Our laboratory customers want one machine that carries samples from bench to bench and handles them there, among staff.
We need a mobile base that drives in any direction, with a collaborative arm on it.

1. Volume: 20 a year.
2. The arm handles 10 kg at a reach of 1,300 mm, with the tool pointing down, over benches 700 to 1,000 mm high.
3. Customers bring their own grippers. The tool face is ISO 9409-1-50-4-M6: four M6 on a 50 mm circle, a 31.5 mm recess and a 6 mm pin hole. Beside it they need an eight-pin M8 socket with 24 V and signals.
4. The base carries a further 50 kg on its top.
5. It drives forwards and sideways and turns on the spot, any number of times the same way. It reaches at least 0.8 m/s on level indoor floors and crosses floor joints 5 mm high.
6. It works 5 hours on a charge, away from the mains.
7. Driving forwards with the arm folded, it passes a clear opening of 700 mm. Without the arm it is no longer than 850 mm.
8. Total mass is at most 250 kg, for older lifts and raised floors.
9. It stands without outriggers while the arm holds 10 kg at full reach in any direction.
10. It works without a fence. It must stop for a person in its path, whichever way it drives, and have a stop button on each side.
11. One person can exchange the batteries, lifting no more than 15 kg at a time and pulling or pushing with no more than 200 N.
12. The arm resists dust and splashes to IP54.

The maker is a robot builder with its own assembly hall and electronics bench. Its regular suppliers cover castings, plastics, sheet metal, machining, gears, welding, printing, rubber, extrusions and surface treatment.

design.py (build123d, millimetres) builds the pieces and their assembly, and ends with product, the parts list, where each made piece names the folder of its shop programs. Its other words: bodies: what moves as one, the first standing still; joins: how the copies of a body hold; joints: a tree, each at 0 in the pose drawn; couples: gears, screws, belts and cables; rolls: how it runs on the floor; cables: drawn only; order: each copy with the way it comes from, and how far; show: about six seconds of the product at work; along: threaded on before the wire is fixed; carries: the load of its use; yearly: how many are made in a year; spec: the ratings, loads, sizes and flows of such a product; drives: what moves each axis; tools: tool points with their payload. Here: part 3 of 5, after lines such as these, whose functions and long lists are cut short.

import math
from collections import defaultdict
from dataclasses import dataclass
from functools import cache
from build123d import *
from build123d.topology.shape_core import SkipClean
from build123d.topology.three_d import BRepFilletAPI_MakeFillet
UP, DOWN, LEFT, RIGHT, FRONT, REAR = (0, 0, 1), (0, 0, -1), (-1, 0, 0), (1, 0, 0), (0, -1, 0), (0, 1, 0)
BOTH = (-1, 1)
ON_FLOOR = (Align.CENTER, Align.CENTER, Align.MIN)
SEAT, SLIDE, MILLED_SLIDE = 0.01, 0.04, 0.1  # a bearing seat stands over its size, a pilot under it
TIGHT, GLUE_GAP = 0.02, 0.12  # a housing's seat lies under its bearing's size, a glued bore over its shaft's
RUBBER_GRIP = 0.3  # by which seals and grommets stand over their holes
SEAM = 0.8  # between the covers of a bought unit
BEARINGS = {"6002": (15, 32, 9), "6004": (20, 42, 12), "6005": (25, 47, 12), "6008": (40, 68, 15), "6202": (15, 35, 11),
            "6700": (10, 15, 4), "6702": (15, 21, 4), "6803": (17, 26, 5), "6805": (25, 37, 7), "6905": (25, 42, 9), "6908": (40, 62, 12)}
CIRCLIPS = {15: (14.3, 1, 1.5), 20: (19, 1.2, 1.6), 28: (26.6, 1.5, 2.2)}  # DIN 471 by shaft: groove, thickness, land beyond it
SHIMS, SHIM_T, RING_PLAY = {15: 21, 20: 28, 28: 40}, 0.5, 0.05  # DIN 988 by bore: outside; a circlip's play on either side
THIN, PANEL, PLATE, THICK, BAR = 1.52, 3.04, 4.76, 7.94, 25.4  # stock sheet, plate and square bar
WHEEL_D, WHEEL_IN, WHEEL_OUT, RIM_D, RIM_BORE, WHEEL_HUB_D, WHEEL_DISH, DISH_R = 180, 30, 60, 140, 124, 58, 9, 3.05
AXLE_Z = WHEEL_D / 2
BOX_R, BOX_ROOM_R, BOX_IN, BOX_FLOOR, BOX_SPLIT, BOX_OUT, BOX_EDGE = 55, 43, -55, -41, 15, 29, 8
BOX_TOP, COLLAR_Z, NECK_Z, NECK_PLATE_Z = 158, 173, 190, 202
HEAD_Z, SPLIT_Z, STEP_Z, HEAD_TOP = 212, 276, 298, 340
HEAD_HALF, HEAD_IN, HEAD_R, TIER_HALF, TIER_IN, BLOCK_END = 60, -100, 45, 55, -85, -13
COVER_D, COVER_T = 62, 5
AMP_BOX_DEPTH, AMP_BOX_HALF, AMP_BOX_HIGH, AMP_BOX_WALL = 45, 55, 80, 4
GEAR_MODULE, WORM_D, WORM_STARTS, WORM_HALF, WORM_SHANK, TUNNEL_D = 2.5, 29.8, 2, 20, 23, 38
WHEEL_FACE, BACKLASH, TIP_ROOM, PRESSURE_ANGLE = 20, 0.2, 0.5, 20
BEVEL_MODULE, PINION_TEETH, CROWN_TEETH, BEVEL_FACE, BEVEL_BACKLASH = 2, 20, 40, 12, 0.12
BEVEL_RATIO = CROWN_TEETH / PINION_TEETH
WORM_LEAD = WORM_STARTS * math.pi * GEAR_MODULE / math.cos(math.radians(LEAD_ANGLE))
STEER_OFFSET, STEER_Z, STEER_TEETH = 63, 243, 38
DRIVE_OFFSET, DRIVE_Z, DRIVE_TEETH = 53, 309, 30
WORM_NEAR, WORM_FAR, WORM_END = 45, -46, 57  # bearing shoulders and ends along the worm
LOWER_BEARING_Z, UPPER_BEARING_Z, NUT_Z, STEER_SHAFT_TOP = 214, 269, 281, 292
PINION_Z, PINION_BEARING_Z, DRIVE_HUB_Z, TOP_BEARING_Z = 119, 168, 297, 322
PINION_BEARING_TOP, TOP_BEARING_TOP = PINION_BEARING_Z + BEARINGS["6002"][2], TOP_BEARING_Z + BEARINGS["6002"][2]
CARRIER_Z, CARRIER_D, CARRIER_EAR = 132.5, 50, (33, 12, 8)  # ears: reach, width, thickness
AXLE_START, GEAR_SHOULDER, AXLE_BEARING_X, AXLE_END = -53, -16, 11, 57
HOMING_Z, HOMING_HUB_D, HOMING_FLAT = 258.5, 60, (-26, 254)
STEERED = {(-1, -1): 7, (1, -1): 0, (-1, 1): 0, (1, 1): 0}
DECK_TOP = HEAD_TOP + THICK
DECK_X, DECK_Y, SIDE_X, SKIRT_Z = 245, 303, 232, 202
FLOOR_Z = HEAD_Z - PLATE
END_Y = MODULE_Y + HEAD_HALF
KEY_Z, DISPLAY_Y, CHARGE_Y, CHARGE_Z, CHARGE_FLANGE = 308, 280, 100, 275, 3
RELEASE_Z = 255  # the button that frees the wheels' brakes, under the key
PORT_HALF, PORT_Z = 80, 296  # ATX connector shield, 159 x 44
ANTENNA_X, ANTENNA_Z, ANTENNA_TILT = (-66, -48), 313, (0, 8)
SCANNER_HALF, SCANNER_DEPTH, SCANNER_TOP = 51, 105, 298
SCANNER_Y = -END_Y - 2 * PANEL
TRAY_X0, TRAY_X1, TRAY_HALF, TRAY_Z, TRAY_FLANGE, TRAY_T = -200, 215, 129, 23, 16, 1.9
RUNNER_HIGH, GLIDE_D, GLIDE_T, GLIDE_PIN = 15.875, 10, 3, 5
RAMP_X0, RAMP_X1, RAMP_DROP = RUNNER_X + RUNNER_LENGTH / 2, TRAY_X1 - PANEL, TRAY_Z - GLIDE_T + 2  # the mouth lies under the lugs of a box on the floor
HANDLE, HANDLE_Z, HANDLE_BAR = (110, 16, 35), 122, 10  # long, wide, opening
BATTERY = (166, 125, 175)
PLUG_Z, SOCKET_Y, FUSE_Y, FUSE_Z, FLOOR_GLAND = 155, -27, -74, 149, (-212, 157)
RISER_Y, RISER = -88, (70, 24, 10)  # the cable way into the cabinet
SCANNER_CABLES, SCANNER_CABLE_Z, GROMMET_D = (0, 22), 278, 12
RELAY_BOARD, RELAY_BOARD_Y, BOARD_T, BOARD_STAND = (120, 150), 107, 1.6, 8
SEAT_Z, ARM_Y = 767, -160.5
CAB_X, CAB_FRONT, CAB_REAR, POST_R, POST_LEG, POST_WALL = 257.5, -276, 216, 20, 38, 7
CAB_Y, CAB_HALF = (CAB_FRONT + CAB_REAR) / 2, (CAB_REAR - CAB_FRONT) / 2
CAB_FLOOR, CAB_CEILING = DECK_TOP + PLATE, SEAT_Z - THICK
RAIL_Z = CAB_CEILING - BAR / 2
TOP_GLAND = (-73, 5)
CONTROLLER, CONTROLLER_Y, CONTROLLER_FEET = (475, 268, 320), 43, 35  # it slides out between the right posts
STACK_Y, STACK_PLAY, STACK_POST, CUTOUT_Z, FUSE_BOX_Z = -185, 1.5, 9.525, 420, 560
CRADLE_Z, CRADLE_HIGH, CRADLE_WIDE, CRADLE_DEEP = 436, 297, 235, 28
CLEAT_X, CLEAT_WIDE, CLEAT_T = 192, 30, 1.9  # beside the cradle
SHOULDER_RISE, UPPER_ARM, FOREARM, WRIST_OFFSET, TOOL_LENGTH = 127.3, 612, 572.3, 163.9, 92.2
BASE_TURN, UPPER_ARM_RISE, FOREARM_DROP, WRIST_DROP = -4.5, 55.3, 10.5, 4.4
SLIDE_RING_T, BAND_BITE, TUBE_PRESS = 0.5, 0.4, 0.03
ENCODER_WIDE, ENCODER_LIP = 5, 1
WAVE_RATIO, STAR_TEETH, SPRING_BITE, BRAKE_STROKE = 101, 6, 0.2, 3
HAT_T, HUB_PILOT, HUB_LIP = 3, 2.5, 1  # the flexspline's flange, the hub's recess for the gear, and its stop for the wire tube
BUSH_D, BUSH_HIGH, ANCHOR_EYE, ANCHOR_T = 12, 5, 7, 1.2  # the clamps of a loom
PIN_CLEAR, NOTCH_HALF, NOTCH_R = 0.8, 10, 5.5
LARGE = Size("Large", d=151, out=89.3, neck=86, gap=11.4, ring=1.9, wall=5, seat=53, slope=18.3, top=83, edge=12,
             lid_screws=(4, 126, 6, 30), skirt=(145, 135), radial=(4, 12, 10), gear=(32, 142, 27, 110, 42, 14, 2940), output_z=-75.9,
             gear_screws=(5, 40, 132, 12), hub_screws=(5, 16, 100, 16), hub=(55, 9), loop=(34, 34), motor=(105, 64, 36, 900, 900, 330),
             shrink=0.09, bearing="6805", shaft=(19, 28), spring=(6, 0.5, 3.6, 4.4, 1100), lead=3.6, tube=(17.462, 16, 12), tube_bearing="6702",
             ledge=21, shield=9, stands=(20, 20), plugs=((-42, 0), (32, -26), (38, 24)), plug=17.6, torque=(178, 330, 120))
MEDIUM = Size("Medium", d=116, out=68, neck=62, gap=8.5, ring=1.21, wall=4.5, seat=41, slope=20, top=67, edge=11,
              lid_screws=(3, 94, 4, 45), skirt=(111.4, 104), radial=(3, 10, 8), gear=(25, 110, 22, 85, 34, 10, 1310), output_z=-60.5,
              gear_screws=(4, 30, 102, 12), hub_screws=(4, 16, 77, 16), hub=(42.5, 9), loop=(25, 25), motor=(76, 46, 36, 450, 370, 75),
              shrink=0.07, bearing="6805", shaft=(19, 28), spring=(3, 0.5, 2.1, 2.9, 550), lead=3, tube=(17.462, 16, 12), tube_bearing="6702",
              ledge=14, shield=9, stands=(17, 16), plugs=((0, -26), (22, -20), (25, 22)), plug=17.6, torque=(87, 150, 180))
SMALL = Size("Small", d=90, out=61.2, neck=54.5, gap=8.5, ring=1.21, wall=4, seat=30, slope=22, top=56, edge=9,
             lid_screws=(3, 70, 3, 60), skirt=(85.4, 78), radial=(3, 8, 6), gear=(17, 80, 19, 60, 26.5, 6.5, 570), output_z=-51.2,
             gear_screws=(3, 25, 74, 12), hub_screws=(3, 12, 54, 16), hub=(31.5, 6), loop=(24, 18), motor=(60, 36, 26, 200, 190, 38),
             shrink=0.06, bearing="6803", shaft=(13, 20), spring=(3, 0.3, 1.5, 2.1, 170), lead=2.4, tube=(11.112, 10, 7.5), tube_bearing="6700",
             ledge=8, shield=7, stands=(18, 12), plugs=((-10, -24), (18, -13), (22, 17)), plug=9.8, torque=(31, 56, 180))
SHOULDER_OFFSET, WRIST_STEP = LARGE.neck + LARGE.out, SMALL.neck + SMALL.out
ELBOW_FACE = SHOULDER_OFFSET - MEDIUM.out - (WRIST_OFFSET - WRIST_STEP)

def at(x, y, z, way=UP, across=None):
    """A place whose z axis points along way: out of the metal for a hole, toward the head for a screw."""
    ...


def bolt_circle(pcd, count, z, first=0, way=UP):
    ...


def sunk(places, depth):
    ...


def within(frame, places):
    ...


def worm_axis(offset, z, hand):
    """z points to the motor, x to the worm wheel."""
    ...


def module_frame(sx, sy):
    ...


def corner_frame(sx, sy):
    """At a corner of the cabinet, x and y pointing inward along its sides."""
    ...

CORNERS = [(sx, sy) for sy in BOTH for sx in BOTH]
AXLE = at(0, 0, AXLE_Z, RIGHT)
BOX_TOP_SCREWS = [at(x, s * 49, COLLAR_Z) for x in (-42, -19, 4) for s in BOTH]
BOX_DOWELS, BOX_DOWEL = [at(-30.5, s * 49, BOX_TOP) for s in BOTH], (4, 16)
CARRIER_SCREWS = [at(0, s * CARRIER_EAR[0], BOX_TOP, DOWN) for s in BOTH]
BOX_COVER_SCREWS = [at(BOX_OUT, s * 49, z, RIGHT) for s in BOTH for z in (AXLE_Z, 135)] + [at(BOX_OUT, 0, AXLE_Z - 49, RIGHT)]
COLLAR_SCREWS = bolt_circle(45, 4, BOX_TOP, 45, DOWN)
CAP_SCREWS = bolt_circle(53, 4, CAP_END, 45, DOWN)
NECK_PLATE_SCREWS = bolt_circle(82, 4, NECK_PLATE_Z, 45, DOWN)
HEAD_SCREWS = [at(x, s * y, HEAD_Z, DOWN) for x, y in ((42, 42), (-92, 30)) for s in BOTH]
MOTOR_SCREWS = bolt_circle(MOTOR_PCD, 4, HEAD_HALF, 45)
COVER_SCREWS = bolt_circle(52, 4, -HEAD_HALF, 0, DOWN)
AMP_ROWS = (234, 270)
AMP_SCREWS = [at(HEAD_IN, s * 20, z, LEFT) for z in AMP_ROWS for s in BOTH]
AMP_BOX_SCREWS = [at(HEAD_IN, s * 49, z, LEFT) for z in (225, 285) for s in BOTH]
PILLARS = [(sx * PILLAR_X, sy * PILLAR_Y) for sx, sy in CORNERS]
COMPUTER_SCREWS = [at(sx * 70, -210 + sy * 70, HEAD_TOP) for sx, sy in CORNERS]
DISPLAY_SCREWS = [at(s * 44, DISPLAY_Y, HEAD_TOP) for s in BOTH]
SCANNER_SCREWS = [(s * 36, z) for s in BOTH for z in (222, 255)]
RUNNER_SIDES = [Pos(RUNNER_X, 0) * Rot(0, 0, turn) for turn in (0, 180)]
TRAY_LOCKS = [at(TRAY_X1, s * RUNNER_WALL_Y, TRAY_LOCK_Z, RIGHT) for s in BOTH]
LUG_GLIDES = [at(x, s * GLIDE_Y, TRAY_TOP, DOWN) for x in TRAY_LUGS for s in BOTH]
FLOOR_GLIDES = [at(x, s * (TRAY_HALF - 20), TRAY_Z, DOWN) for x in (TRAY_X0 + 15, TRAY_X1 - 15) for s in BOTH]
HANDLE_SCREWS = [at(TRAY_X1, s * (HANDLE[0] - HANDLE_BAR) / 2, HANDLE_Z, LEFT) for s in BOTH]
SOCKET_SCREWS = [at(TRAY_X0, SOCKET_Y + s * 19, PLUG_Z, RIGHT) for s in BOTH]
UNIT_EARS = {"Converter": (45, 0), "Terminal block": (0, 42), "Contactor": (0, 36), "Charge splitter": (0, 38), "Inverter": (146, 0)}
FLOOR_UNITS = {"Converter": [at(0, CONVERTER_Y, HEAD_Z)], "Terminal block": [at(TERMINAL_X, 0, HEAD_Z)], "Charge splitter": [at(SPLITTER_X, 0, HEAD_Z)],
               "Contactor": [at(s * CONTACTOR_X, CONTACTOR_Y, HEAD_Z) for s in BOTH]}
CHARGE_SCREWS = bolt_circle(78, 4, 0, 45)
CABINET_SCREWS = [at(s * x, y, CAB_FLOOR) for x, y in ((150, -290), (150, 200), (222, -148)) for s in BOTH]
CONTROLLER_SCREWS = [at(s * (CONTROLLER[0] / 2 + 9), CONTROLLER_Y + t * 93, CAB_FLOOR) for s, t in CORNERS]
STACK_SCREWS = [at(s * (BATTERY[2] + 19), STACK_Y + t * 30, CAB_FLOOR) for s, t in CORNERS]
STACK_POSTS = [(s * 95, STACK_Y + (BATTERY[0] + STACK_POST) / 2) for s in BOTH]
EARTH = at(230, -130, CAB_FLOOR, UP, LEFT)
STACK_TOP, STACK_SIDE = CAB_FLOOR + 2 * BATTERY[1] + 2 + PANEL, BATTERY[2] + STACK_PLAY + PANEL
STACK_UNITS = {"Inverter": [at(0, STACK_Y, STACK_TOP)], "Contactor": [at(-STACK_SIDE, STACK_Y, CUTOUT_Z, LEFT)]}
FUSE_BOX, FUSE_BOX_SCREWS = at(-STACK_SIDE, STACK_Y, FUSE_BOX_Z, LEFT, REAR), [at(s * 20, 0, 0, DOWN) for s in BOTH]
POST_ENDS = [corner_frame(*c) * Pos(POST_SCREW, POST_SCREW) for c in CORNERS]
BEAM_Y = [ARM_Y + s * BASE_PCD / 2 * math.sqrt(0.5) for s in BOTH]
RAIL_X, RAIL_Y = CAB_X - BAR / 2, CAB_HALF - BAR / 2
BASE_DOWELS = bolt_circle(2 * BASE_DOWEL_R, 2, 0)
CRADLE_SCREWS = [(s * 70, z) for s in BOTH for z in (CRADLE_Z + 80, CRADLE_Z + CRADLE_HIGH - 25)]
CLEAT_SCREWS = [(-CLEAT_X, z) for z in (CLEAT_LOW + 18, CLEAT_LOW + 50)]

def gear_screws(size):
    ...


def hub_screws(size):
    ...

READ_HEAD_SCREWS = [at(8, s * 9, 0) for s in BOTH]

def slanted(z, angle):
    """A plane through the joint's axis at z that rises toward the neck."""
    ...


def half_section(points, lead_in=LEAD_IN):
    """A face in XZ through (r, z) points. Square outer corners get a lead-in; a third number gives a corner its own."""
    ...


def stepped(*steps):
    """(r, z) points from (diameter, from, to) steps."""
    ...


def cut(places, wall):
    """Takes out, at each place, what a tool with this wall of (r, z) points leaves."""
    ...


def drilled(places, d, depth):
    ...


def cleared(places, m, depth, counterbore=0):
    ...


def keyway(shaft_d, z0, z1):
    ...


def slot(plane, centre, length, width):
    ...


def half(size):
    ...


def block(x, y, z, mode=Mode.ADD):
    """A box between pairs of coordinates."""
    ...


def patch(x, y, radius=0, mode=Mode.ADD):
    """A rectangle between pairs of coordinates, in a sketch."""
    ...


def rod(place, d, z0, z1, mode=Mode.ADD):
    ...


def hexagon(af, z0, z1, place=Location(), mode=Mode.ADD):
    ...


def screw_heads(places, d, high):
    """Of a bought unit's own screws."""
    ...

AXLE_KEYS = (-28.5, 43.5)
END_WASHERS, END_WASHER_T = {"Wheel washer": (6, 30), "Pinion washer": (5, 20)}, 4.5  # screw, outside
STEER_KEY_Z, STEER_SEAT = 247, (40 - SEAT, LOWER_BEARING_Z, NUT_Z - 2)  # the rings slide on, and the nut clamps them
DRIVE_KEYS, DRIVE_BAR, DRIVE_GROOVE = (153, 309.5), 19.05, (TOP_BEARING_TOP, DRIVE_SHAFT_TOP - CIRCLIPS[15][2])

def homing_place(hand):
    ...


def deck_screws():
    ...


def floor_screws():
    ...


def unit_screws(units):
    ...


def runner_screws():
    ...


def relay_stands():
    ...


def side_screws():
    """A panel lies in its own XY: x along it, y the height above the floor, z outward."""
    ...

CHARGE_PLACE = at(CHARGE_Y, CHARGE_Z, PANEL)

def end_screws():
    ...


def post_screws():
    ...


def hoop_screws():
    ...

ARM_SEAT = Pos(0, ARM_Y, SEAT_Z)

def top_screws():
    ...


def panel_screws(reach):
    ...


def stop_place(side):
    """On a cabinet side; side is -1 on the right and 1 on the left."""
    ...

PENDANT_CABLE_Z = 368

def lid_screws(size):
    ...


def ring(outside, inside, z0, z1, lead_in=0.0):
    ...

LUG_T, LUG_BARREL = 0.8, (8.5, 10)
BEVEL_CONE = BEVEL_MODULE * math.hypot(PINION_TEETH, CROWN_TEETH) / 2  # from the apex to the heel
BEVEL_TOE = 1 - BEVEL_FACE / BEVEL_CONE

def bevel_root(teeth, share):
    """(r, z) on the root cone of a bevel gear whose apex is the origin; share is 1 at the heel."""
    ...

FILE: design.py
def bevel_teeth(teeth, apex, first):
    """Straight involute teeth that run toward the apex; first is the angle of one of them."""
    cone = math.asin(BEVEL_MODULE * teeth / 2 / BEVEL_CONE)
    pitch_r = BEVEL_CONE * math.tan(cone)  # of the spur gear on the back cone
    base_r = pitch_r * math.cos(math.radians(PRESSURE_ANGLE))
    back = Plane((0, 0, BEVEL_CONE / math.cos(cone)), x_dir=(math.cos(cone), 0, -math.sin(cone)), z_dir=(math.sin(cone), 0, math.cos(cone)))

    def involute(r):
        angle = math.acos(min(base_r / r, 1))
        return math.tan(angle) - angle

    def flank(r, side, share):
        angle = (math.pi * BEVEL_MODULE - BEVEL_BACKLASH) / 4 / pitch_r + involute(pitch_r) - involute(r)
        return back.from_local_coords((r * math.cos(angle), side * r * math.sin(angle))) * share

    def section(share):
        rising, falling = ([flank(pitch_r + BEVEL_MODULE * k, side, share) for k in (-1.4, -0.7, 0, 0.5, 1)][::-side] for side in (-1, 1))
        return Wire([Edge.make_spline(rising), Edge.make_line(rising[-1], falling[0]), Edge.make_spline(falling), Edge.make_line(falling[-1], rising[0])])
    tooth = Solid.make_loft([section(BEVEL_TOE + 0.005), section(0.995)], ruled=True)
    add([apex * Rot(0, 0, first + 360 * k / teeth) * tooth for k in range(teeth)], clean=False)


@cache
def make_bevel_pinion():
    """Its hub runs in the carrier's bearing"""
    toe, heel = ((r, AXLE_Z + z, 0) for r, z in (bevel_root(PINION_TEETH, share) for share in (BEVEL_TOE, 1)))
    journal, end = CARRIER_Z + BEARINGS["6905"][2] + 1, PINION_BEARING_Z - SHIM_T
    with BuildPart() as part:
        revolve(half_section([(11, PINION_Z), (11, toe[1]), toe, heel, (15, CARRIER_Z), *stepped((25 + SEAT, CARRIER_Z, journal), (24.5, journal, end), (15 + SLIDE, end, PINION_Z))]), Axis.Z)
        keyway(15, PINION_Z, end)
        bevel_teeth(PINION_TEETH, Pos(0, 0, AXLE_Z), 0)
    return part.part


@cache
def make_bevel_gear():
    """Lies between two shims, which set its mesh"""
    toe, heel = ((r, -z, 0) for r, z in (bevel_root(CROWN_TEETH, share) for share in (BEVEL_TOE, 1)))
    back, front = BOX_FLOOR + SHIM_T, GEAR_SHOULDER - SHIM_T
    with BuildPart() as part:
        revolve(half_section([(15, back), (18, -27), (36.5, -27), heel, toe, (27, front), *stepped((20 + SLIDE, front, back))]), Axis.Z)
        keyway(20, back, front)
        bevel_teeth(CROWN_TEETH, Rot(180, 0, 0), 180 / CROWN_TEETH)
    return part.part


AMP_HALF, AMP_HIGH = 34, 24


@cache
def make_amplifier():
    with BuildPart() as part:
        block(half(15), half(AMP_HALF), (0, AMP_HIGH))
        cleared([at(0, s * 20, AMP_HIGH) for s in BOTH], 3, AMP_HIGH, AMP_HIGH - 4.5)
    return part.part


HOMING_REACH = HEAD_HALF - HOMING_HUB_D / 2 - 1


@cache
def make_homing_switch():
    with BuildPart() as part:
        rod(Location(), 8, -HOMING_REACH, 16)
        hexagon(13, 0, 4)
    return part.part


# ---- Bought: platform and cabinet
COMPUTER_BACK, PORT_FACE = -120, -END_Y - 1


@cache
def make_computer():
    with BuildPart() as part:
        block(half(85), (0.5 - END_Y, COMPUTER_BACK), (PORT_Z - 2, HEAD_TOP))
        block(half(PORT_HALF - 0.5), (PORT_FACE, 0.5 - END_Y), (PORT_Z + 0.5, HEAD_TOP - 0.5))
        for x, z, wide, high in ((-14, 325, 30, 12), (-14, 306, 32, 11), (20, 326, 15, 14), (20, 306, 14, 14), (42, 326, 15, 14), (42, 306, 14, 14)):  # VGA, DVI, LAN, USB
            block((x - wide / 2, x + wide / 2), (PORT_FACE - 3, PORT_FACE), (z - high / 2, z + high / 2))
            block((x - wide / 2 + 1.5, x + wide / 2 - 1.5), (PORT_FACE - 3, PORT_FACE + 3), (z - high / 2 + 1.5, z + high / 2 - 1.5), Mode.SUBTRACT)
        for x, z in ((66, 306), (66, 318), (66, 330), (-72, 330), (-58, 330)):  # sound, supply
            rod(at(x, PORT_FACE, z, FRONT), 8, 0, 3)
            rod(at(x, PORT_FACE, z, FRONT), 4, -3, 3, Mode.SUBTRACT)
        for x in ANTENNA_X:
            rod(at(x, PORT_FACE, ANTENNA_Z, FRONT), 6.35, 0, 7)  # SMA, 1/4-36
        drilled(COMPUTER_SCREWS, 4, 10)
    return part.part


@cache
def make_antenna():
    """z points out of the computer's panel, y along the rod."""
    with BuildPart() as part:
        rod(Location(), 10, 0, 19)
        with Locations((0, 0, 19)):
            Sphere(5.3)
        add(at(0, 0, 19, REAR) * Solid.revolve(half_section([(0, 0), (4.8, 0), (4.8, 24), (3.8, 88), (2.5, 90), (0, 90)], 0), 360, Axis.Z))
        drilled([at(0, 0, 0, DOWN)], 6.35, 8)
    return part.part


SCANNER_MIDDLE = SCANNER_Y - SCANNER_DEPTH + SCANNER_HALF
SCANNER_SEAM = Plane((0, SCANNER_Y, 266), z_dir=(0, math.sin(math.radians(13)), math.cos(math.radians(13))))

SCANNER_LID_Z, SCANNER_LID_SCREW_Z, SCANNER_PORT = 224, 217, at(SCANNER_HALF, SCANNER_Y - 28, 253, RIGHT)


def scanner_block():
    with BuildPart() as part:
        with BuildSketch(Plane.XY.offset(SKIRT_Z)):
            patch(half(SCANNER_HALF), (SCANNER_MIDDLE, SCANNER_Y))
            with Locations((0, SCANNER_MIDDLE)):
                Circle(SCANNER_HALF)
        extrude(amount=SCANNER_TOP - SKIRT_Z)
        fillet(part.faces().sort_by(Axis.Z)[-1].edges(), 2.5)
    return part.part


@cache
def make_scanner_body():
    with BuildPart() as part:
        add(scanner_block())
        split(bisect_by=SCANNER_SEAM, keep=Keep.BOTTOM)
        add(Pos(0, SCANNER_MIDDLE) * Solid.revolve(half_section([(0, 195), (44, 195), (SCANNER_HALF - 1, SKIRT_Z), (0, SKIRT_Z)], 0), 360, Axis.Z))
        nose = SCANNER_Y - SCANNER_DEPTH
        with BuildSketch(Plane.XZ.offset(-nose - 4.5)):  # display, and the slot under it
            patch(half(19), (226, 260), 8)
            patch(half(6), (196, 223))
        extrude(amount=6, mode=Mode.SUBTRACT)
        with BuildSketch(Plane.XZ.offset(-nose - 4.5)):  # its five lamps and its digit
            with Locations((-12, 233), (0, 233), (12, 233), (-12, 246), (12, 246)):
                Circle(3.5)
            patch(half(4), (241, 255))
        extrude(amount=0.6)
        with BuildSketch(Plane.XY.offset(SCANNER_LID_Z)):
            patch(half(SCANNER_HALF + 1), (nose - 1, SCANNER_Y))
            patch(half(SCANNER_HALF - SEAM / 2), (SCANNER_MIDDLE, SCANNER_Y), mode=Mode.SUBTRACT)
            with Locations((0, SCANNER_MIDDLE)):
                Circle(SCANNER_HALF - SEAM / 2, mode=Mode.SUBTRACT)
        extrude(amount=SEAM, mode=Mode.SUBTRACT)
        screws = [at(s * SCANNER_HALF, y, SCANNER_LID_SCREW_Z, (s, 0, 0)) for s in BOTH for y in (SCANNER_Y - 10, SCANNER_MIDDLE - 5)]
        drilled(screws, 9, 3)
        screw_heads(sunk(screws, 3), 7, 2.4)
        rod(SCANNER_PORT, 12, 0, 6)  # capped service socket
        drilled([at(x, SCANNER_Y, z, REAR) for x, z in SCANNER_SCREWS], 5, 9)
    return part.part


@cache
def make_scanner_plug():
    with BuildPart() as part:
        add(scanner_block())
        split(bisect_by=SCANNER_SEAM, keep=Keep.TOP)
        for x, af in ((-30, 17), (-8, 13), (9, 13), (26, 13)):  # blanking plugs
            hexagon(af, 0, 3, Pos(x, SCANNER_Y - 20, SCANNER_TOP) * Rot(0, 0, 30))
    return part.part


@cache
def make_scanner_hood():
    with BuildPart() as part:
        revolve(half_section([(0, 195), (34, 195), (47, 168), (47, 164), (45, 150), (43, 148), (28, 148), (28, 145), (0, 145)], 0), Axis.Z)
    return part.part


SWITCH_DEPTH = 40


@cache
def make_stop_body():
    with BuildPart() as part:
        revolve(half_section([(0, -SWITCH_DEPTH), *stepped((22, -SWITCH_DEPTH, 0)), (17, 0), (17, 5), (13, 10), (0, 10)]), Axis.Z)
    return part.part


@cache
def make_stop_cap():
    with BuildPart() as part:
        revolve(half_section([(0, 10), (10, 10), (10, 13), (15, 13), (15, 21), (12.5, 24.5), (7, 25.5), (0, 26)]), Axis.Z)
        drilled(bolt_circle(32, 12, 26), 4, 13)  # flutes, for the turn that frees it
    return part.part


@cache
def make_key_switch():
    with BuildPart() as part:
        revolve(half_section([(0, -SWITCH_DEPTH), *stepped((22, -SWITCH_DEPTH, 0), (29, 0, 8), (20, 8, 18)), (0, 18)], 1), Axis.Z)
        block(half(1), half(4), (18, 26))
        rod(at(0, 0, 35, RIGHT), 22, -1.2, 1.2)
    return part.part


@cache
def make_release_button():
    with BuildPart() as part:
        revolve(half_section([(0, -SWITCH_DEPTH), *stepped((22, -SWITCH_DEPTH, 0), (29, 0, 8), (22, 8, 7)), (0, 7)]), Axis.Z)
    return part.part


@cache
def make_display():
    with BuildPart() as part:
        block(half(50), (DISPLAY_Y - 18, DISPLAY_Y + 18), (HEAD_TOP - 12, HEAD_TOP))
        block(half(33), (DISPLAY_Y - 11, DISPLAY_Y + 11), (HEAD_TOP, DECK_TOP - 1))
        drilled(DISPLAY_SCREWS, 4, 10)
    return part.part


@cache
def make_charge_socket():
    with BuildPart() as part:
        revolve(half_section([(0, -30), *stepped((28, -30, 0), (90, 0, CHARGE_FLANGE), (66, CHARGE_FLANGE, 7)), (0, 7)], 1), Axis.Z)
        cleared(sunk(CHARGE_SCREWS, -CHARGE_FLANGE), 3, CHARGE_FLANGE)
    return part.part


BATTERY_CASE, BATTERY_POSTS = 162, [(s * 62, 42) for s in BOTH]


@cache
def make_battery():
    with BuildPart() as part:
        Box(BATTERY[0], BATTERY[1], BATTERY_CASE, align=ON_FLOOR)
        chamfer(part.edges(), 2.5)
        block(half(BATTERY[0] / 2 - 3), (3 - BATTERY[1] / 2, 10), (BATTERY_CASE, BATTERY[2]))
        for x, y in BATTERY_POSTS:
            block((x - 7, x + 7), (y - 7, y + 7), (BATTERY_CASE, BATTERY[2] - 1))
    return part.part


PLUG_X, PLUG_END = TRAY_X0 - 15, 58


@cache
def make_battery_socket():
    with BuildPart() as part:
        block((PLUG_X - 13.5, TRAY_X0), (-54, 0), (PLUG_Z - 13.5, PLUG_Z + 13.5))
        chamfer(part.edges().filter_by(Axis.Y).group_by(Axis.X)[0], 2.5)
        drilled(SOCKET_SCREWS, 3, 9)
    return part.part


@cache
def make_battery_plug():
    with BuildPart() as part:
        block((PLUG_X - 13, PLUG_X + 13), (0, 36), (PLUG_Z - 13, PLUG_Z + 13))
        chamfer(part.edges().filter_by(Axis.Y), 3.5)
        block((PLUG_X - 17, PLUG_X - 10), (2, 16), (PLUG_Z - 16, PLUG_Z + 16))  # locking lever
        for y in (3, 8, 13):  # its ribs
            block((PLUG_X - 18.5, PLUG_X - 17), (y, y + 2), (PLUG_Z - 14, PLUG_Z + 14))
        hexagon(22, 36, 50, at(PLUG_X, 0, PLUG_Z, REAR))
        rod(at(PLUG_X, 0, PLUG_Z, REAR), 19, 50, PLUG_END)
    return part.part


@cache
def make_handle():
    length, wide, opening = HANDLE
    with BuildPart() as part:
        with BuildSketch(Plane.XY.offset(HANDLE_Z)) as bow:
            patch((TRAY_X1, TRAY_X1 + opening + HANDLE_BAR), half(length / 2))
            fillet(bow.vertices().group_by(Axis.X)[-1], HANDLE_BAR + 5)
            patch((TRAY_X1 - 10, TRAY_X1 + opening), half(length / 2 - HANDLE_BAR), 5, Mode.SUBTRACT)
        extrude(amount=wide / 2, both=True)
        fillet([e for face in part.faces().filter_by(Axis.Z) for e in face.edges() if e.center().X > TRAY_X1 + 1], 3)
        drilled(HANDLE_SCREWS, 6, 12)
    return part.part


@cache
def make_glide():
    """A button of acetal, whose split pin snaps through the sheet"""
    barb, r = -TRAY_T - 0.05, GLIDE_PIN / 2
    with BuildPart() as part:
        revolve(half_section([(0, barb - 0.6), (r - 0.2, barb - 0.6), (r + 0.4, barb), (r, barb), (r, 0), (GLIDE_D / 2, 0), (GLIDE_D / 2, GLIDE_T - 1),
                              (GLIDE_D / 2 - 2, GLIDE_T), (0, GLIDE_T)], 0), Axis.Z)
        cut([Location()], stepped((GLIDE_PIN - 1.2, barb - 0.6, 1)))
        for x, y in ((r + 0.5, 0.5), (0.5, r + 0.5)):
            block(half(x), half(y), (barb - 0.6, 1), Mode.SUBTRACT)
    return part.part


@cache
def make_fuse_holder():
    with BuildPart() as part:
        revolve(half_section([(0, -35), *stepped((16, -35, 0), (26, 0, 5), (22, 5, 20)), (0, 20)], 1), Axis.Z)
        block(half(1), half(8), (18, 20), Mode.SUBTRACT)
    return part.part

UNITS = {"Converter": (76, 56, 34), "Terminal block": (30, 70, 60), "Charge splitter": (40, 60, 30), "Contactor": (38, 58, 62), "Fuse box": (58, 40, 30), "Inverter": (280, 124, 70)}
EAR_T = 3


@cache
def make_unit(unit):
    """A case that stands on a foot with two screw holes."""
    with BuildPart() as part:
        Box(*UNITS[unit], align=ON_FLOOR)
        chamfer(part.edges().group_by(Axis.Z)[-1], 2)
        Box(*(max(2 * ear + 12, 16) for ear in UNIT_EARS[unit]), EAR_T, align=ON_FLOOR)
        cleared(unit_screws({unit: [Pos(0, 0, EAR_T)]}), 4, EAR_T)
    return part.part


@cache
def make_fuse_box():
    with BuildPart() as part:
        Box(*UNITS["Fuse box"], align=ON_FLOOR)
        chamfer(part.edges().group_by(Axis.Z)[-1], 2)
        drilled(FUSE_BOX_SCREWS, 4, 9)
    return part.part


CONTROLLER_FRONT, CONTROLLER_LOW, CONTROLLER_PLUGS = CONTROLLER_Y - CONTROLLER[1] / 2, CAB_FLOOR + CONTROLLER_FEET, ((-235, -195), (-30, 116))


@cache
def make_controller():
    """Its door looks to the rear panel; its plugs lie under it, right behind the right one."""
    with BuildPart() as part:
        back = CONTROLLER_FRONT + CONTROLLER[1]
        block(half(CONTROLLER[0] / 2), (CONTROLLER_FRONT, back), (CONTROLLER_LOW, CONTROLLER_LOW + CONTROLLER[2]))
        fillet(part.edges().filter_by(Axis.Z), 8)
        block(half(CONTROLLER[0] / 2 - 20), (back - 2, back), (CONTROLLER_LOW + 20, CONTROLLER_LOW + CONTROLLER[2] - 20), Mode.SUBTRACT)
        for screw in CONTROLLER_SCREWS:
            x, y, _ = screw.position
            s = math.copysign(1, x)
            block((s * 130, s * 160), (y - 12, y + 12), (CAB_FLOOR, CONTROLLER_LOW))
            block((s * 130, x + s * 8), (y - 12, y + 12), (CAB_FLOOR, CAB_FLOOR + EAR_T))
        block(*CONTROLLER_PLUGS, (CAB_FLOOR + 5, CONTROLLER_LOW))
        cleared(sunk(CONTROLLER_SCREWS, -EAR_T), 6, EAR_T)
    return part.part


PENDANT_HALF, PENDANT_LEAD_X = CRADLE_WIDE / 2 - THIN - 1, 86


@cache
def make_pendant():
    with BuildPart() as part:
        with BuildSketch(Plane.XY.offset(THIN + 4.5)):
            patch(half(PENDANT_HALF), (CRADLE_Z + THIN, CRADLE_Z + CRADLE_HIGH), 20)
        extrude(amount=CRADLE_DEEP - 3 * THIN - 5)
        with BuildSketch(Plane.XY.offset(CRADLE_DEEP - 2 * THIN - 1.5)):
            patch(half(85), (CRADLE_Z + 25, CRADLE_Z + 240))
        extrude(amount=2, mode=Mode.SUBTRACT)
        rod(at(70, CRADLE_Z + 265, 0), 28, 15, 50)
    return part.part


ARM_PLUG_END = 96


@cache
def make_arm_connector():
    with BuildPart() as part:
        revolve(half_section([(0, -12), *stepped((20, -12, 0), (25, 0, 66), (21, 66, ARM_PLUG_END - 4)), (7, ARM_PLUG_END), (0, ARM_PLUG_END)], 1), Axis.Z)
    return part.part


@cache
def make_connector_nut():
    with BuildPart() as part:
        hexagon(25, 66, 71)
        rod(Location(), 23, 71, 76)
        hexagon(25, 76, 89)
        drilled([at(0, 0, 89)], 21, 23)
    return part.part


# ---- Bought: arm joints
def pitch_radius(size):
    return size.gear[0] * 2.54 / 2


@cache
def make_gear_case(size):
    """The outer race of the crossed-roller bearing."""
    with BuildPart() as part:
        revolve(half_section(stepped((size.gear[1], size.gear_z, size.gear_top - HAT_T), (size.gear[3] + 0.2, size.gear_top - HAT_T, size.gear_z))), Axis.Z)
        cleared(gear_screws(size), size.gear_screws[0], size.gear[2])
    return part.part


@cache
def make_flexspline(size):
    """A hat that stands still: its brim is clamped between the outer race and the housing."""
    cup, brim, low = 2 * pitch_radius(size), size.gear_top - HAT_T, size.output_z + 1
    with BuildPart() as part:
        revolve(half_section(stepped((size.gear[1], brim, size.gear_top), (size.gear[3], size.gear_top, brim + 1), (cup - 0.6, brim + 1, low), (cup + 1, low, brim)), 0.2), Axis.Z)
        cleared(gear_screws(size), size.gear_screws[0], size.gear[2])
    return part.part


def output_threads(size):
    return sunk(hub_screws(size), size.hub[1]), size.hub_screws[1] - size.hub[1] + 1


@cache
def make_circular_spline(size):
    """With the inner race: the unit's output."""
    top = size.gear_top - HAT_T - 0.5
    with BuildPart() as part:
        revolve(half_section(stepped((size.gear[3], size.output_z, top), (2 * pitch_radius(size) + 1.6, top, size.output_z)), 0.3), Axis.Z)
        drilled(output_threads(size)[0], size.hub_screws[0], output_threads(size)[1])
    return part.part


@cache
def make_wave_generator(size):
    bore, low, top = size.wave_seat
    with BuildPart() as part:
        with BuildSketch(Plane.XY.offset(low)):
            Ellipse(pitch_radius(size) - 0.4, pitch_radius(size) - 0.9)
            Circle((bore - TIGHT) / 2, mode=Mode.SUBTRACT)
        extrude(amount=top - low)
    return part.part


@cache
def make_stator(size):
    """Laminated stack with its end turns."""
    d, bore = size.motor[:2]
    with BuildPart() as part:
        revolve(half_section(stepped((d - 6, size.stack_z - 3, size.stack_z), (d + size.shrink, size.stack_z, size.stack_top), (d - 6, size.stack_top, size.stack_top + 3),
                                     (bore + 2, size.stack_top + 3, size.stack_top), (bore, size.stack_top, size.stack_z), (bore + 2, size.stack_z, size.stack_z - 3))), Axis.Z)
    return part.part


@cache
def make_rotor(size):
    return ring(size.motor[1] - 1.2, size.motor[2], size.stack_z, size.stack_top, 0.3)


@cache
def make_brake_spring(size):
    """A nested wave spring."""
    turns, strip, fitted, _, _ = size.spring
    outside, bore, high = size.motor[2] - 0.5, size.shaft[1] + 0.5, fitted + SPRING_BITE
    with BuildPart() as part:
        for z in (k * (high - strip) / (turns - 1) for k in range(turns)):
            revolve(half_section(stepped((outside, z, z + strip), (bore, z + strip, z)), 0), Axis.Z)
        block((bore / 2 + 0.3, outside / 2 - 0.3), half(strip / 2), (0, high))
    return part.part


@cache
def make_snap_ring(d):
    groove, thickness, _ = CIRCLIPS[d]
    with BuildPart() as part:
        add(ring(d + 3.6, groove, 0, thickness))
        block((0, d), half(1.5), (0, thickness), Mode.SUBTRACT)
    return part.part


@cache
def make_encoder_ring(size, job):
    """Its lip stops on the end of its shaft. The output's ring is a light press fit, and pulls off when the hub has to come out."""
    bore, lip = (size.shaft_d + SLIDE, size.shaft[0]) if job == "Motor" else (size.journal - TUBE_PRESS, size.tube[2])
    with BuildPart() as part:
        revolve(half_section(stepped((2 * size.encoder_r, -ENCODER_WIDE, ENCODER_LIP), (lip, ENCODER_LIP, 0), (bore, 0, -ENCODER_WIDE)), 0.3), Axis.Z)
    return part.part


HEAD_EAR, HEAD_HIGH = 4, 14


@cache
def make_read_head():
    with BuildPart() as part:
        block((0, 12), half(5), (0, HEAD_HIGH))
        block((4, 12), half(12), (0, HEAD_EAR))
        cleared(sunk(READ_HEAD_SCREWS, -HEAD_EAR), 3, HEAD_EAR)
    return part.part


SOLENOID_HIGH, SOLENOID_NOSE = 14, 6


@cache
def make_solenoid():
    with BuildPart() as part:
        revolve(half_section([*stepped((4.1, 12, -SOLENOID_NOSE), (8, -SOLENOID_NOSE, 0), (14, 0, SOLENOID_HIGH)), (0, SOLENOID_HIGH), (0, 12)], 0.3), Axis.Z)
    return part.part


@cache
def make_brake_pin(size):
    """Drawn pulled in, as when the joint has power."""
    tip = size.star_z + THIN + PIN_CLEAR - size.shield_top
    with BuildPart() as part:
        revolve(half_section([(0, tip), (2, tip), (2, 12), (0, 12)], 0.3), Axis.Z)
    return part.part


@cache
def make_loom_bush(loom):
    """Slit rubber, in the middle of a joint's board; a cable tie round its neck squeezes it on the cores."""
    with BuildPart() as part:
        revolve(half_section(stepped((BUSH_D + RUBBER_GRIP, -BOARD_T - 0.4, 0), (BUSH_D + 2, 0, 1), (loom.d + 3, 1, 2), (loom.d + 5, 2, BUSH_HIGH - 0.5),
                                     (loom.d + 3, BUSH_HIGH - 0.5, BUSH_HIGH), (loom.d + 0.2, BUSH_HIGH, -BOARD_T - 0.4)), 0.2), Axis.Z)
    return part.part


@cache
def make_loom_anchor(loom):
    """A saddle beside its screw's eye, with the tie drawn tight round the cores."""
    r = loom.d / 2 + 0.9
    with BuildPart() as part:
        extrude(slot(Plane.XY, (0, ANCHOR_EYE / 2), ANCHOR_EYE + 6, 6), ANCHOR_T)
        block(half(2), (ANCHOR_EYE - r, ANCHOR_EYE + r), (0, loom.level))
        rod(at(0, ANCHOR_EYE, loom.level, RIGHT), 2 * r, -1.25, 1.25)
        rod(at(0, ANCHOR_EYE, loom.level, RIGHT), loom.d + 0.2, -4, 4, Mode.SUBTRACT)
        cleared([at(0, 0, ANCHOR_T)], 3, ANCHOR_T)
    return part.part


@cache
def make_tool_socket():
    with BuildPart() as part:
        revolve(half_section([(0, -8), *stepped((8, -8, 0), (11, 0, 2), (8, 2, 8), (5.5, 8, 3)), (0, 3)], 0.3), Axis.Z)
    return part.part


# ---- Assembly: where each copy lies, what it moves with, and how it gets there
PLACES, BODIES = defaultdict(list), defaultdict(list, frame=[])
JOINS, JOINTS, COUPLES, DRIVES, WHEELS = [], [], [], [], []


def rounded(vector):
    return [round(v, 4) + 0.0 for v in vector]


def heading(frame, way):
    return rounded((frame * Pos(*way)).position - frame.position)


def point(frame, *xyz):
    return rounded((frame * Pos(*xyz)).position)


class Bench:
    """Steps of assembly in one frame: the whole robot, or a group that is built aside."""

    def __init__(self, name, frame=Location(), body="frame", steps=None):
        self.name, self.frame, self.body, self.steps = name, frame, body, [] if steps is None else steps

    def aside(self, name, body=None):
        return Bench(f"{self.name} {name}", self.frame, body or self.body)

    def moved(self, place):
        """The same run of steps, in a frame that is turned or shifted."""
        return Bench(self.name, self.frame * place, self.body, self.steps)

    def copy(self, piece, place=Location(), body=None):
        PLACES[piece].append(self.frame * place)
        name = f"{piece}-{len(PLACES[piece])}"
        BODIES[body or self.body].append(name)
        return name

    def step(self, names, way=None, travel=0, **how):
        self.steps.append({"put": names, **({"from": heading(self.frame, way), "travel": travel} if way else {}), **how})

    def put(self, piece, place=Location(), way=None, travel=0, body=None, join=None, **how):
        name = self.copy(piece, place, body)
        self.step([name], way, travel, **how)
        if join:
            JOINS.append([name, *join])
        return name

    def put_along(self, piece, places, travel, body=None):
        """Each copy comes down its own z axis."""
        by_way = defaultdict(list)
        for place in places:
            by_way[tuple(heading(place, UP))].append(self.copy(piece, place, body))
        for way, names in by_way.items():
            self.step(names, way, travel)
        return [name for names in by_way.values() for name in names]

    def cap_screws(self, m, length, places, body=None):
        return self.put_along(f"Cap screw M{m}x{length}", places, length + 30, body)

    def sunk_screws(self, m, length, places, body=None):
        return self.put_along(f"Sunk screw M{m}x{length}", places, length + 10, body)

    def bearing(self, number, place, way, travel, outer, inner):
        """outer and inner: the body of each ring."""
        rings = [self.copy(f"Bearing {number} outer", place, outer), self.copy(f"Bearing {number} inner", place, inner)]
        self.step(rings, way, travel)
        return rings

    def take(self, group, way=None, travel=0):
        self.steps.append({"group": group.name, "steps": group.steps})
        self.step([f"@{group.name}"], way, travel)


def seat(rings, housing=None, shaft=None):
    """The rings that are pressed; the others slide in, and are clamped between shoulders."""
    JOINS.extend([ring, holder, "press"] for ring, holder in zip(rings, (housing, shaft)) if holder)


def hinge(name, on, moves, frame, **more):
    JOINTS.append({"name": name, "type": "hinge", "on": on, "moves": moves, "at": rounded(frame.position), "axis": heading(frame, UP), **more})


def build_gearbox(module, swivel, wheel, shaft):
    """The swivelling gearbox with axle, steering shaft and drive shaft. Returns what the head is built round."""
    body = module.put("Gearbox body", body=swivel)
    for place in sunk(BOX_DOWELS, BOX_DOWEL[1] / 2):
        module.put("Gearbox dowel", place, UP, 15, swivel, (body, "press"))
    aside = module.aside("axle", wheel)
    axle = aside.put("Axle", AXLE)
    aside.put("Shim 20", AXLE * Pos(0, 0, GEAR_SHOULDER - SHIM_T), LEFT, 50)
    aside.put("Key 6x6x22", AXLE * Pos(0, 0, AXLE_KEYS[0]), UP, 20, join=(axle, "press"))
    gear = aside.put("Bevel gear", AXLE, LEFT, 50)
    aside.put("Shim 20", AXLE * Pos(0, 0, BOX_FLOOR), LEFT, 20)
    module.take(aside, RIGHT, 90)
    seat(module.bearing("6004", AXLE * Pos(0, 0, AXLE_START), LEFT, 25, swivel, wheel), body, axle)
    aside = module.aside("cover", swivel)
    cover = aside.put("Gearbox cover")
    seat(aside.bearing("6005", AXLE * Pos(0, 0, AXLE_BEARING_X), LEFT, 25, swivel, wheel), cover, axle)
    module.take(aside, RIGHT, 60)  # pressed on by the inner ring, with an anvil under the axle's end: seal and cap follow
    module.cap_screws(4, 20, sunk(BOX_COVER_SCREWS, 4.5), swivel)
    module.put("Axle seal", at(BOX_OUT, 0, AXLE_Z, LEFT), RIGHT, 35, swivel, (cover, "press"))
    module.put("Axle cap", AXLE, LEFT, 20, swivel)
    module.cap_screws(4, 16, within(AXLE, sunk(CAP_SCREWS, 5)), swivel)
    module.put("Key 6x6x22", AXLE * Pos(0, 0, AXLE_KEYS[1]), UP, 20, wheel, (axle, "press"))

    aside = module.aside("column", swivel)
    aside.put("Gearbox top")
    rings = aside.bearing("6002", Pos(0, 0, PINION_BEARING_Z), UP, 20, swivel, shaft)
    column = aside.put("Steering shaft", way=UP, travel=20)
    aside.cap_screws(5, 20, sunk(COLLAR_SCREWS, 5.5))
    spindle = aside.put("Drive shaft", way=UP, travel=190, body=shaft)
    seat(rings, shaft=spindle)
    aside.put("Shim 15", Pos(0, 0, PINION_BEARING_Z - SHIM_T), DOWN, 60, shaft)
    aside.put("Key 5x5x22", Pos(0, 0, DRIVE_KEYS[0]), body=shaft, join=(spindle, "press"), path=[heading(aside.frame, (5, 0, 0)), [0, 0, -60]])
    aside.put("Pinion carrier", way=DOWN, travel=60)
    aside.cap_screws(4, 16, sunk(CARRIER_SCREWS, -CARRIER_EAR[2]))
    end = module.aside("pinion", shaft)
    pinion = end.put("Bevel pinion")
    seat(end.bearing("6905", Pos(0, 0, CARRIER_Z), UP, 45, swivel, shaft), shaft=pinion)
    aside.take(end, DOWN, 60)
    aside.put("Pinion washer", at(0, 0, PINION_Z, DOWN), DOWN, 15, shaft)
    aside.sunk_screws(5, 16, [at(0, 0, PINION_Z - END_WASHER_T, DOWN)], shaft)
    module.take(aside, UP, 60)
    module.cap_screws(5, 20, sunk(BOX_TOP_SCREWS, 5.5), swivel)
    # The shaft turns twice with the wheel, and once more with the steering (the drive's "with"). The wheel's offset is half its radius,
    # so that while the drive motor stands the wheel rolls round the steering axis without scrubbing.
    COUPLES.append({"follows": shaft, "drive": wheel, "ratio": BEVEL_RATIO, "between": [pinion, gear]})
    return column, spindle


def build_worm(module, name, housing, offset, z, hand, turn):
    """A worm with its bearings, motor and cover. Returns the worm, and the motor's two parts."""
    axis, way = worm_axis(offset, z, hand), (0, -hand, 0)
    worm = module.put("Worm", axis * Rot(0, 0, turn), way, 130, name, lead=WORM_LEAD, at=point(module.frame * axis, 0, 0, 0))
    seat(module.bearing("6005", axis * Pos(0, 0, WORM_NEAR), way, 25, "frame", name), shaft=worm)
    seat(module.bearing("6202", axis * Pos(0, 0, -WORM_END), (0, hand, 0), 25, "frame", name), housing, worm)
    motor = [module.copy("Servo case", axis), module.copy("Servo shaft", axis * Rot(0, 0, turn), name)]
    module.step(motor, way, 40)
    module.cap_screws(4, 16, within(axis, sunk(MOTOR_SCREWS, -6)))
    module.put("Worm cover", axis, (0, hand, 0), 15)
    module.sunk_screws(3, 12, within(axis, sunk(COVER_SCREWS, -COVER_T)))
    hinge(name, "frame", name, module.frame * axis)
    return worm, motor


def corner_name(sx, sy):
    return f"{'front' if sy < 0 else 'rear'} {'right' if sx < 0 else 'left'}"


def build_module(sx, sy):
    corner, hand = corner_name(sx, sy), sx * sy
    module, side = Bench(f"{corner} module", module_frame(sx, sy)), "A" if hand > 0 else "B"
    swivel, wheel, shaft = f"{corner} steering", f"{corner} wheel", f"{corner} drive shaft"
    steered = module.moved(Rot(0, 0, STEERED[sx, sy]))
    hinge(swivel, "frame", swivel, module.frame * Pos(0, 0, STEER_Z))
    hinge(wheel, swivel, wheel, steered.frame * AXLE)
    hinge(shaft, "frame", shaft, module.frame * Pos(0, 0, TOP_BEARING_Z))
    column, spindle = build_gearbox(steered, swivel, wheel, shaft)

    aside = module.aside("lower head")
    lower = aside.put(f"Lower housing {side}")
    aside.bearing("6008", Pos(0, 0, LOWER_BEARING_Z), DOWN, 30, "frame", swivel)  # both rings are clamped
    plate = aside.put("Neck plate", way=DOWN, travel=15)
    aside.sunk_screws(5, 20, NECK_PLATE_SCREWS)
    aside.put("Neck seal", Pos(0, 0, NECK_PLATE_Z), DOWN, 15, join=(plate, "press"))
    module.take(aside, UP, 140)
    steered.put("Key 12x8x28", Pos(0, 0, STEER_KEY_Z), body=swivel, join=(column, "press"), path=[heading(steered.frame, (8, 0, 0)), [0, 0, 110]])
    steering_wheel = steered.put("Steering worm wheel", way=UP, travel=110, body=swivel)
    carrier = module.put("Bearing plate", way=UP, travel=75)
    seat(module.bearing("6908", Pos(0, 0, UPPER_BEARING_Z), UP, 70, "frame", swivel), carrier)
    module.put("Lock nut", Pos(0, 0, NUT_Z), UP, 60, swivel)
    steered.put("Key 5x5x22", Pos(0, 0, DRIVE_KEYS[1]), RIGHT, 40, shaft, (spindle, "press"))
    drive_wheel = steered.put("Drive worm wheel", way=UP, travel=45, body=shaft)
    rings = module.bearing("6002", Pos(0, 0, TOP_BEARING_Z), UP, 20, "frame", shaft)
    seat(rings, shaft=spindle)
    module.put("Snap ring 15", Pos(0, 0, TOP_BEARING_TOP + RING_PLAY), UP, 15, shaft, (spindle, "snap"))
    upper = module.put(f"Upper housing {side}", way=UP, travel=65)
    module.cap_screws(4, 70, sunk(HEAD_SCREWS, 4.5))

    # 1.27 N m rated and 3 N m at the amplifier's peak, through 19:1 and 30:1 at 70 %
    for joint, turned, job, housing, worm_wheel, offset, z, teeth, torque in (
            (swivel, swivel, "steering", lower, steering_wheel, STEER_OFFSET, STEER_Z, STEER_TEETH, {"rated": 17, "peak": 41, "speed": 360}),
            (wheel, shaft, "drive", upper, drive_wheel, DRIVE_OFFSET, DRIVE_Z, DRIVE_TEETH, {"rated": 26, "peak": 62, "speed": 570, "with": swivel})):
        name, ratio = f"{corner} {job} worm", -hand * teeth / WORM_STARTS
        worm, motor = build_worm(module, name, housing, offset, z, hand, ratio * STEERED[sx, sy])
        COUPLES.append({"follows": name, "drive": turned, "ratio": ratio, "between": [worm, worm_wheel]})
        DRIVES.append({"joint": joint, "by": motor, "brake": True, **torque})
    module.put_along("Homing switch", [homing_place(hand)], 45)
    module.put_along("Amplifier", [at(HEAD_IN, 0, z, LEFT) for z in AMP_ROWS], 20)
    module.cap_screws(3, 10, sunk(AMP_SCREWS, -4.5))
    module.put("Amplifier housing", way=LEFT, travel=35)
    module.cap_screws(4, 25, sunk(AMP_BOX_SCREWS, 26 - AMP_BOX_DEPTH))
    return module


def fit_wheel(robot, sx, sy):
    module, wheel = robot.moved(module_frame(sx, sy) * Rot(0, 0, STEERED[sx, sy])), f"{corner_name(sx, sy)} wheel"
    aside = Bench(wheel, module.frame, wheel)
    centre = aside.put("Wheel centre", AXLE)
    WHEELS.append([wheel, aside.put("Tyre", AXLE, RIGHT, 40, join=(centre, "glue"))])
    module.take(aside, RIGHT, 40)
    module.put("Wheel washer", AXLE * Pos(0, 0, WHEEL_OUT), RIGHT, 15, wheel)
    module.sunk_screws(6, 20, [AXLE * Pos(0, 0, WHEEL_OUT + END_WASHER_T)], wheel)


def wall_frame(way, reach, middle=0):
    """The inner face of a panel that looks along way: y is the height, z points out."""
    origin = Vector(way) * reach + Vector(0, middle, 0)
    return at(*origin, way, Vector(UP).cross(Vector(way)))


def through_panel(bench, pieces, place, d, thickness=PANEL):
    names = [bench.copy(piece, place) for piece in pieces]
    bench.step(names, heading(place, UP), 55)
    bench.put_along(f"Panel nut M{d}", [place * at(0, 0, -thickness, DOWN)], 50)


def fit_units(bench, units):
    for unit, places in units.items():
        bench.put_along(unit, places, 30)


def build_floor(robot):
    """The electrics are fitted and wired from above, before the deck shuts them in. Returns the runners."""
    robot.put("Floor plate")
    for x, y in PILLARS:
        robot.put("Pillar", Pos(x, y) * Rot(0, 0, 0 if x > 0 else 180), UP, 20)
    robot.sunk_screws(6, 16, floor_screws()[1])
    runners = [robot.put("Battery runner", side, DOWN, 20) for side in RUNNER_SIDES]
    for piece in ("Front ramp", "Rear ramp"):
        robot.put(piece, way=DOWN, travel=20)
    robot.sunk_screws(5, 12, runner_screws())
    robot.put_along("Gland M20", [at(*FLOOR_GLAND, FLOOR_Z, DOWN)], 20)
    fit_units(robot, FLOOR_UNITS)
    robot.cap_screws(4, 8, sunk(unit_screws(FLOOR_UNITS), -EAR_T))
    robot.put_along(f"Standoff M3x{BOARD_STAND} stud 4", relay_stands(), 20)
    robot.put_along("Relay board", [at(0, RELAY_BOARD_Y, HEAD_Z + BOARD_STAND)], 20)
    robot.cap_screws(3, 6, sunk(relay_stands(), -BOARD_STAND - BOARD_T))
    return runners


TRAY_MIDDLE = (TRAY_X0 + TRAY_X1) / 2
MAIN_BATTERIES = [Pos(TRAY_MIDDLE + sx * BATTERY[0] / 2, sy * (BATTERY[1] / 2 + 0.5), TRAY_Z + TRAY_T) * Rot(0, 0, 90 + 90 * sy) for sx, sy in CORNERS]
SPARE_BATTERIES = [at(0, STACK_Y, CAB_FLOOR + (k + 0.5) * BATTERY[1], (sx, 0, 0), (0, sx * (1 - 2 * k), 0)) for k in (0, 1) for sx in BOTH]  # the upper two lie the other way up


def build_battery_box(runners):
    tray = Bench("battery box")
    box = tray.put("Battery box")
    plates = [tray.put(piece, way=way, travel=20, join=(box, "weld")) for piece, way in (("Socket plate", LEFT), ("Handle plate", RIGHT))]  # TIG, from outside
    glides = [tray.put("Glide", place, DOWN, 10, join=(box, "snap")) for place in LUG_GLIDES + FLOOR_GLIDES]
    JOINS.extend([glide, runner, "rests"] for glide, runner in zip(glides, 2 * runners[::-1]))  # a drawer once its two screws are out
    tray.step([tray.copy("Battery socket"), tray.copy("Battery plug")], LEFT, 20)
    tray.cap_screws(3, 6, sunk(SOCKET_SCREWS, -TRAY_T))
    through_panel(tray, ["Main fuse"], at(TRAY_X0, FUSE_Y, FUSE_Z, LEFT), 16, TRAY_T)
    tray.put("Battery handle", way=RIGHT, travel=20)
    tray.put_along("Washer M6", sunk(HANDLE_SCREWS, -PANEL), 20)
    tray.cap_screws(6, 12, sunk(HANDLE_SCREWS, -PANEL - 1.6))
    for s, wall, plate in zip(BOTH, (TRAY_X0 + TRAY_T, RAMP_X1), plates):
        tray.put("Battery pad", Pos(wall, 0, TRAY_Z + 5) * Rot(0, 0, 90 + 90 * s), join=(plate, "glue"), path=[[-s * 55, 0, 0], [0, 0, 190]])
    for place in MAIN_BATTERIES:
        tray.put("Battery", place, UP, 190, join=(box, "rests"))  # and wedged between the pads
    return tray


def build_platform(robot):
    runners = build_floor(robot)
    for corner in CORNERS:
        robot.take(build_module(*corner), UP, 320)
    robot.sunk_screws(5, 12, floor_screws()[0])
    deck = Bench("deck")
    deck.put("Deck")
    deck.put("Computer", way=DOWN, travel=20)
    deck.put("Display", way=DOWN, travel=20)
    deck.sunk_screws(4, 16, sunk(COMPUTER_SCREWS + DISPLAY_SCREWS, -THICK))
    robot.take(deck, UP, 60)
    robot.sunk_screws(6, 20, deck_screws())
    for corner in CORNERS:
        fit_wheel(robot, *corner)
    for way, piece in ((LEFT, "Right side panel"), (RIGHT, "Left side panel")):
        panel = Bench(piece.lower(), wall_frame(way, SIDE_X - PANEL))
        panel.put(piece)
        if way == RIGHT:
            panel.put_along("Charge socket", [CHARGE_PLACE], 40)
            panel.cap_screws(3, 6, within(CHARGE_PLACE, sunk(CHARGE_SCREWS, -CHARGE_FLANGE)))
        robot.take(panel, way, 70)
        robot.sunk_screws(4, 8, within(panel.frame, side_screws()))

    front, rear = Bench("front panel"), Bench("rear panel", wall_frame(REAR, END_Y))
    face = wall_frame(FRONT, END_Y)
    sheet = front.put("Front panel", face)
    front.put("Scanner bracket", face * Pos(0, 0, PANEL), FRONT, 15)
    for x in SCANNER_CABLES:
        front.put("Grommet", face * at(x, SCANNER_CABLE_Z, 0, DOWN), REAR, 15, join=(sheet, "press"))
    front.step([front.copy("Scanner body"), front.copy("Scanner plug"), front.copy("Scanner hood", Pos(0, SCANNER_MIDDLE))], FRONT, 20)
    front.cap_screws(5, 12, [face * at(x, z, 0, DOWN) for x, z in SCANNER_SCREWS])
    rear.put("Rear panel")
    through_panel(rear, ["Key switch"], at(0, KEY_Z, PANEL), 22)
    through_panel(rear, ["Brake release button"], at(0, RELEASE_Z, PANEL), 22)
    for panel, way in ((front, FRONT), (rear, REAR)):
        robot.take(panel, way, 60)
        robot.cap_screws(3, 10, within(wall_frame(way, END_Y), end_screws()))
    robot.take(build_battery_box(runners), RIGHT, 500)
    robot.cap_screws(5, 12, TRAY_LOCKS)


REAR_WALL = wall_frame(REAR, CAB_HALF, CAB_Y)


def build_cabinet(robot):
    base, hoop = Bench("cabinet base"), Bench("battery hoop")
    plate = base.put("Cabinet base")
    base.put_along("Post", [corner_frame(*corner) for corner in CORNERS], 20)
    base.put_along("Battery post", [Pos(x, y) for x, y in STACK_POSTS], 20)
    base.sunk_screws(5, 16, post_screws())
    frame = hoop.put("Battery frame")
    for place in sunk(STACK_SCREWS, -PANEL):
        hoop.put("Clinch nut", place, UP, 10, join=(frame, "press"))
    for place in sunk(unit_screws(STACK_UNITS), PANEL):
        hoop.put("Clinch stud", place, heading(place, DOWN), 15, join=(frame, "press"))
    hoop.put_along("Fuse box", [FUSE_BOX], 20)
    hoop.sunk_screws(4, 10, within(FUSE_BOX, sunk(FUSE_BOX_SCREWS, -PANEL)))
    fit_units(hoop, STACK_UNITS)
    hoop.put_along("Nut M4", sunk(unit_screws(STACK_UNITS), -EAR_T), 20)
    base.take(hoop, UP, 420)
    base.sunk_screws(4, 12, hoop_screws())
    base.cap_screws(4, 10, [at(x, y, STACK_TOP) for x, y in STACK_POSTS])
    base.put("Earth lug", EARTH, UP, 20)
    base.cap_screws(4, 5, sunk([EARTH], -LUG_T))
    robot.take(base, UP, 30)
    robot.sunk_screws(6, 12, CABINET_SCREWS)
    robot.put("Riser grommet", Pos(0, RISER_Y), UP, 20, join=(plate, "press"))
    robot.put("Controller", way=LEFT, travel=520)
    robot.put_along("Washer M6", sunk(CONTROLLER_SCREWS, -EAR_T), 20)
    robot.cap_screws(6, 10, sunk(CONTROLLER_SCREWS, -EAR_T - 1.6))

    top = Bench("cabinet top")
    top.put("Cabinet top")
    for s in BOTH:
        top.put("End rail", Pos(0, CAB_Y + s * RAIL_Y, RAIL_Z) * Rot(0, 0, 90 + 90 * s), DOWN, 20)
        top.put("Left rail" if s > 0 else "Right rail", Pos(s * RAIL_X, CAB_Y, RAIL_Z), DOWN, 20)
    top.sunk_screws(5, 16, top_screws()[len(POST_ENDS):])
    for y in BEAM_Y:
        top.put("Arm beam", Pos(0, y, RAIL_Z), DOWN, 40)
    top.sunk_screws(6, 35, [at(s * CAB_X, y, RAIL_Z, (s, 0, 0)) for s in BOTH for y in BEAM_Y])
    for place in within(ARM_SEAT, sunk(BASE_DOWELS, 7)):
        top.put("Dowel", place, UP, 20, join=("Cabinet top-1", "press"))
    top.put_along("Gland M20", [at(*TOP_GLAND, SEAT_Z)], 20)
    robot.take(top, UP, 50)
    robot.sunk_screws(5, 20, top_screws()[:len(POST_ENDS)])

    rear = Bench("cabinet rear", REAR_WALL)
    rear.put("Cabinet rear")
    through_panel(rear, ["Gland M16"], at(0, PENDANT_CABLE_Z, PANEL), 16)
    cradle = rear.put("Pendant cradle", Pos(0, 0, PANEL), UP, 20)
    rear.put("Cable cleat", Pos(0, 0, PANEL), UP, 20)
    rear.cap_screws(3, 5, [at(x, z, PANEL + THIN) for x, z in CRADLE_SCREWS] + [at(x, z, PANEL + CLEAT_T) for x, z in CLEAT_SCREWS])
    below = [plate, plate]
    for place in SPARE_BATTERIES:
        below.append(robot.put("Battery", place, FRONT, 220, join=(below[-2], "rests")))  # and wedged between posts and front pad
    front = Bench("cabinet front", wall_frame(FRONT, CAB_HALF, CAB_Y))
    sheet = front.put("Cabinet front")
    front.put("Front pad", at(0, CAB_FLOOR + 25, 0, REAR, DOWN), DOWN, 20, join=(sheet, "glue"))
    for panel, way in ((rear, REAR), (front, FRONT)):
        robot.take(panel, way, 30)
        robot.sunk_screws(4, 10, within(panel.frame, panel_screws(CAB_X)))
    for way, piece in ((LEFT, "Right cabinet side"), (RIGHT, "Left cabinet side")):
        panel = Bench(piece.lower(), wall_frame(way, CAB_X, CAB_Y))
        panel.put(piece)
        through_panel(panel, ["Stop button body", "Stop button cap"], stop_place(way[0]), 22)
        robot.take(panel, way, 70)
        robot.sunk_screws(4, 10, within(panel.frame, panel_screws(CAB_HALF)))
    robot.put("Pendant", REAR_WALL * Pos(0, 0, PANEL), UP, CRADLE_HIGH + 5, join=(cradle, "rests"))
    for x, tilt in zip(ANTENNA_X, ANTENNA_TILT):
        robot.put("Antenna", at(x, PORT_FACE, ANTENNA_Z, FRONT) * Rot(0, 0, -tilt), FRONT, 20)


def arm_frames():
    """Of the six joints and the elbow's empty tee: z toward the lid, x along the neck."""
    shoulder = ARM_SEAT * Pos(0, 0, SHOULDER_RISE) * Rot(0, 0, BASE_TURN)
    upper, fore, wrist = (Vector(0, s * math.cos(math.radians(a)), s * math.sin(math.radians(a))) for s, a in ((1, UPPER_ARM_RISE), (-1, FOREARM_DROP), (-1, WRIST_DROP)))
    second = Vector(SHOULDER_OFFSET, 0, 0)
    third = second + upper * UPPER_ARM
    elbow = third - Vector(MEDIUM.out + ELBOW_FACE, 0, 0)
    fourth = elbow + fore * FOREARM
    fifth = fourth + Vector(WRIST_STEP, 0, 0)
    return [shoulder * at(*origin, lid, neck) for origin, lid, neck in (
        ((0, 0, 0), UP, RIGHT), (second, RIGHT, upper), (third, RIGHT, -upper), (fourth, LEFT, -fore), (fifth, -wrist, LEFT),
        (fifth + wrist * WRIST_STEP, wrist.cross(Vector(RIGHT)), -wrist), (elbow, LEFT, fore))]


*JOINT_FRAMES, ELBOW_FRAME = arm_frames()

# name, size, the link that holds the housing, the link that holds the hub
ARM = (("base", LARGE, "shoulder link", "frame"), ("shoulder", LARGE, "upper arm", "shoulder link"), ("elbow", MEDIUM, "upper arm", "forearm"),
       ("wrist 1", SMALL, "forearm", "wrist 1 link"), ("wrist 2", SMALL, "wrist 1 link", "wrist 2 link"), ("wrist 3", SMALL, "wrist 2 link", "tool link"))
LINKS = ("frame", "shoulder link", "upper arm", "forearm", "wrist 1 link", "wrist 2 link", "tool link")


def close_lid(bench, size):
    bench.put(f"{size.name} gasket", Location(slanted(size.seat, size.slope)), UP, 60)
    lid = bench.put(f"{size.name} lid", way=UP, travel=60)
    bench.put_along(f"Lid screw M{size.lid_screws[0]}", lid_screws(size), 40)
    return lid
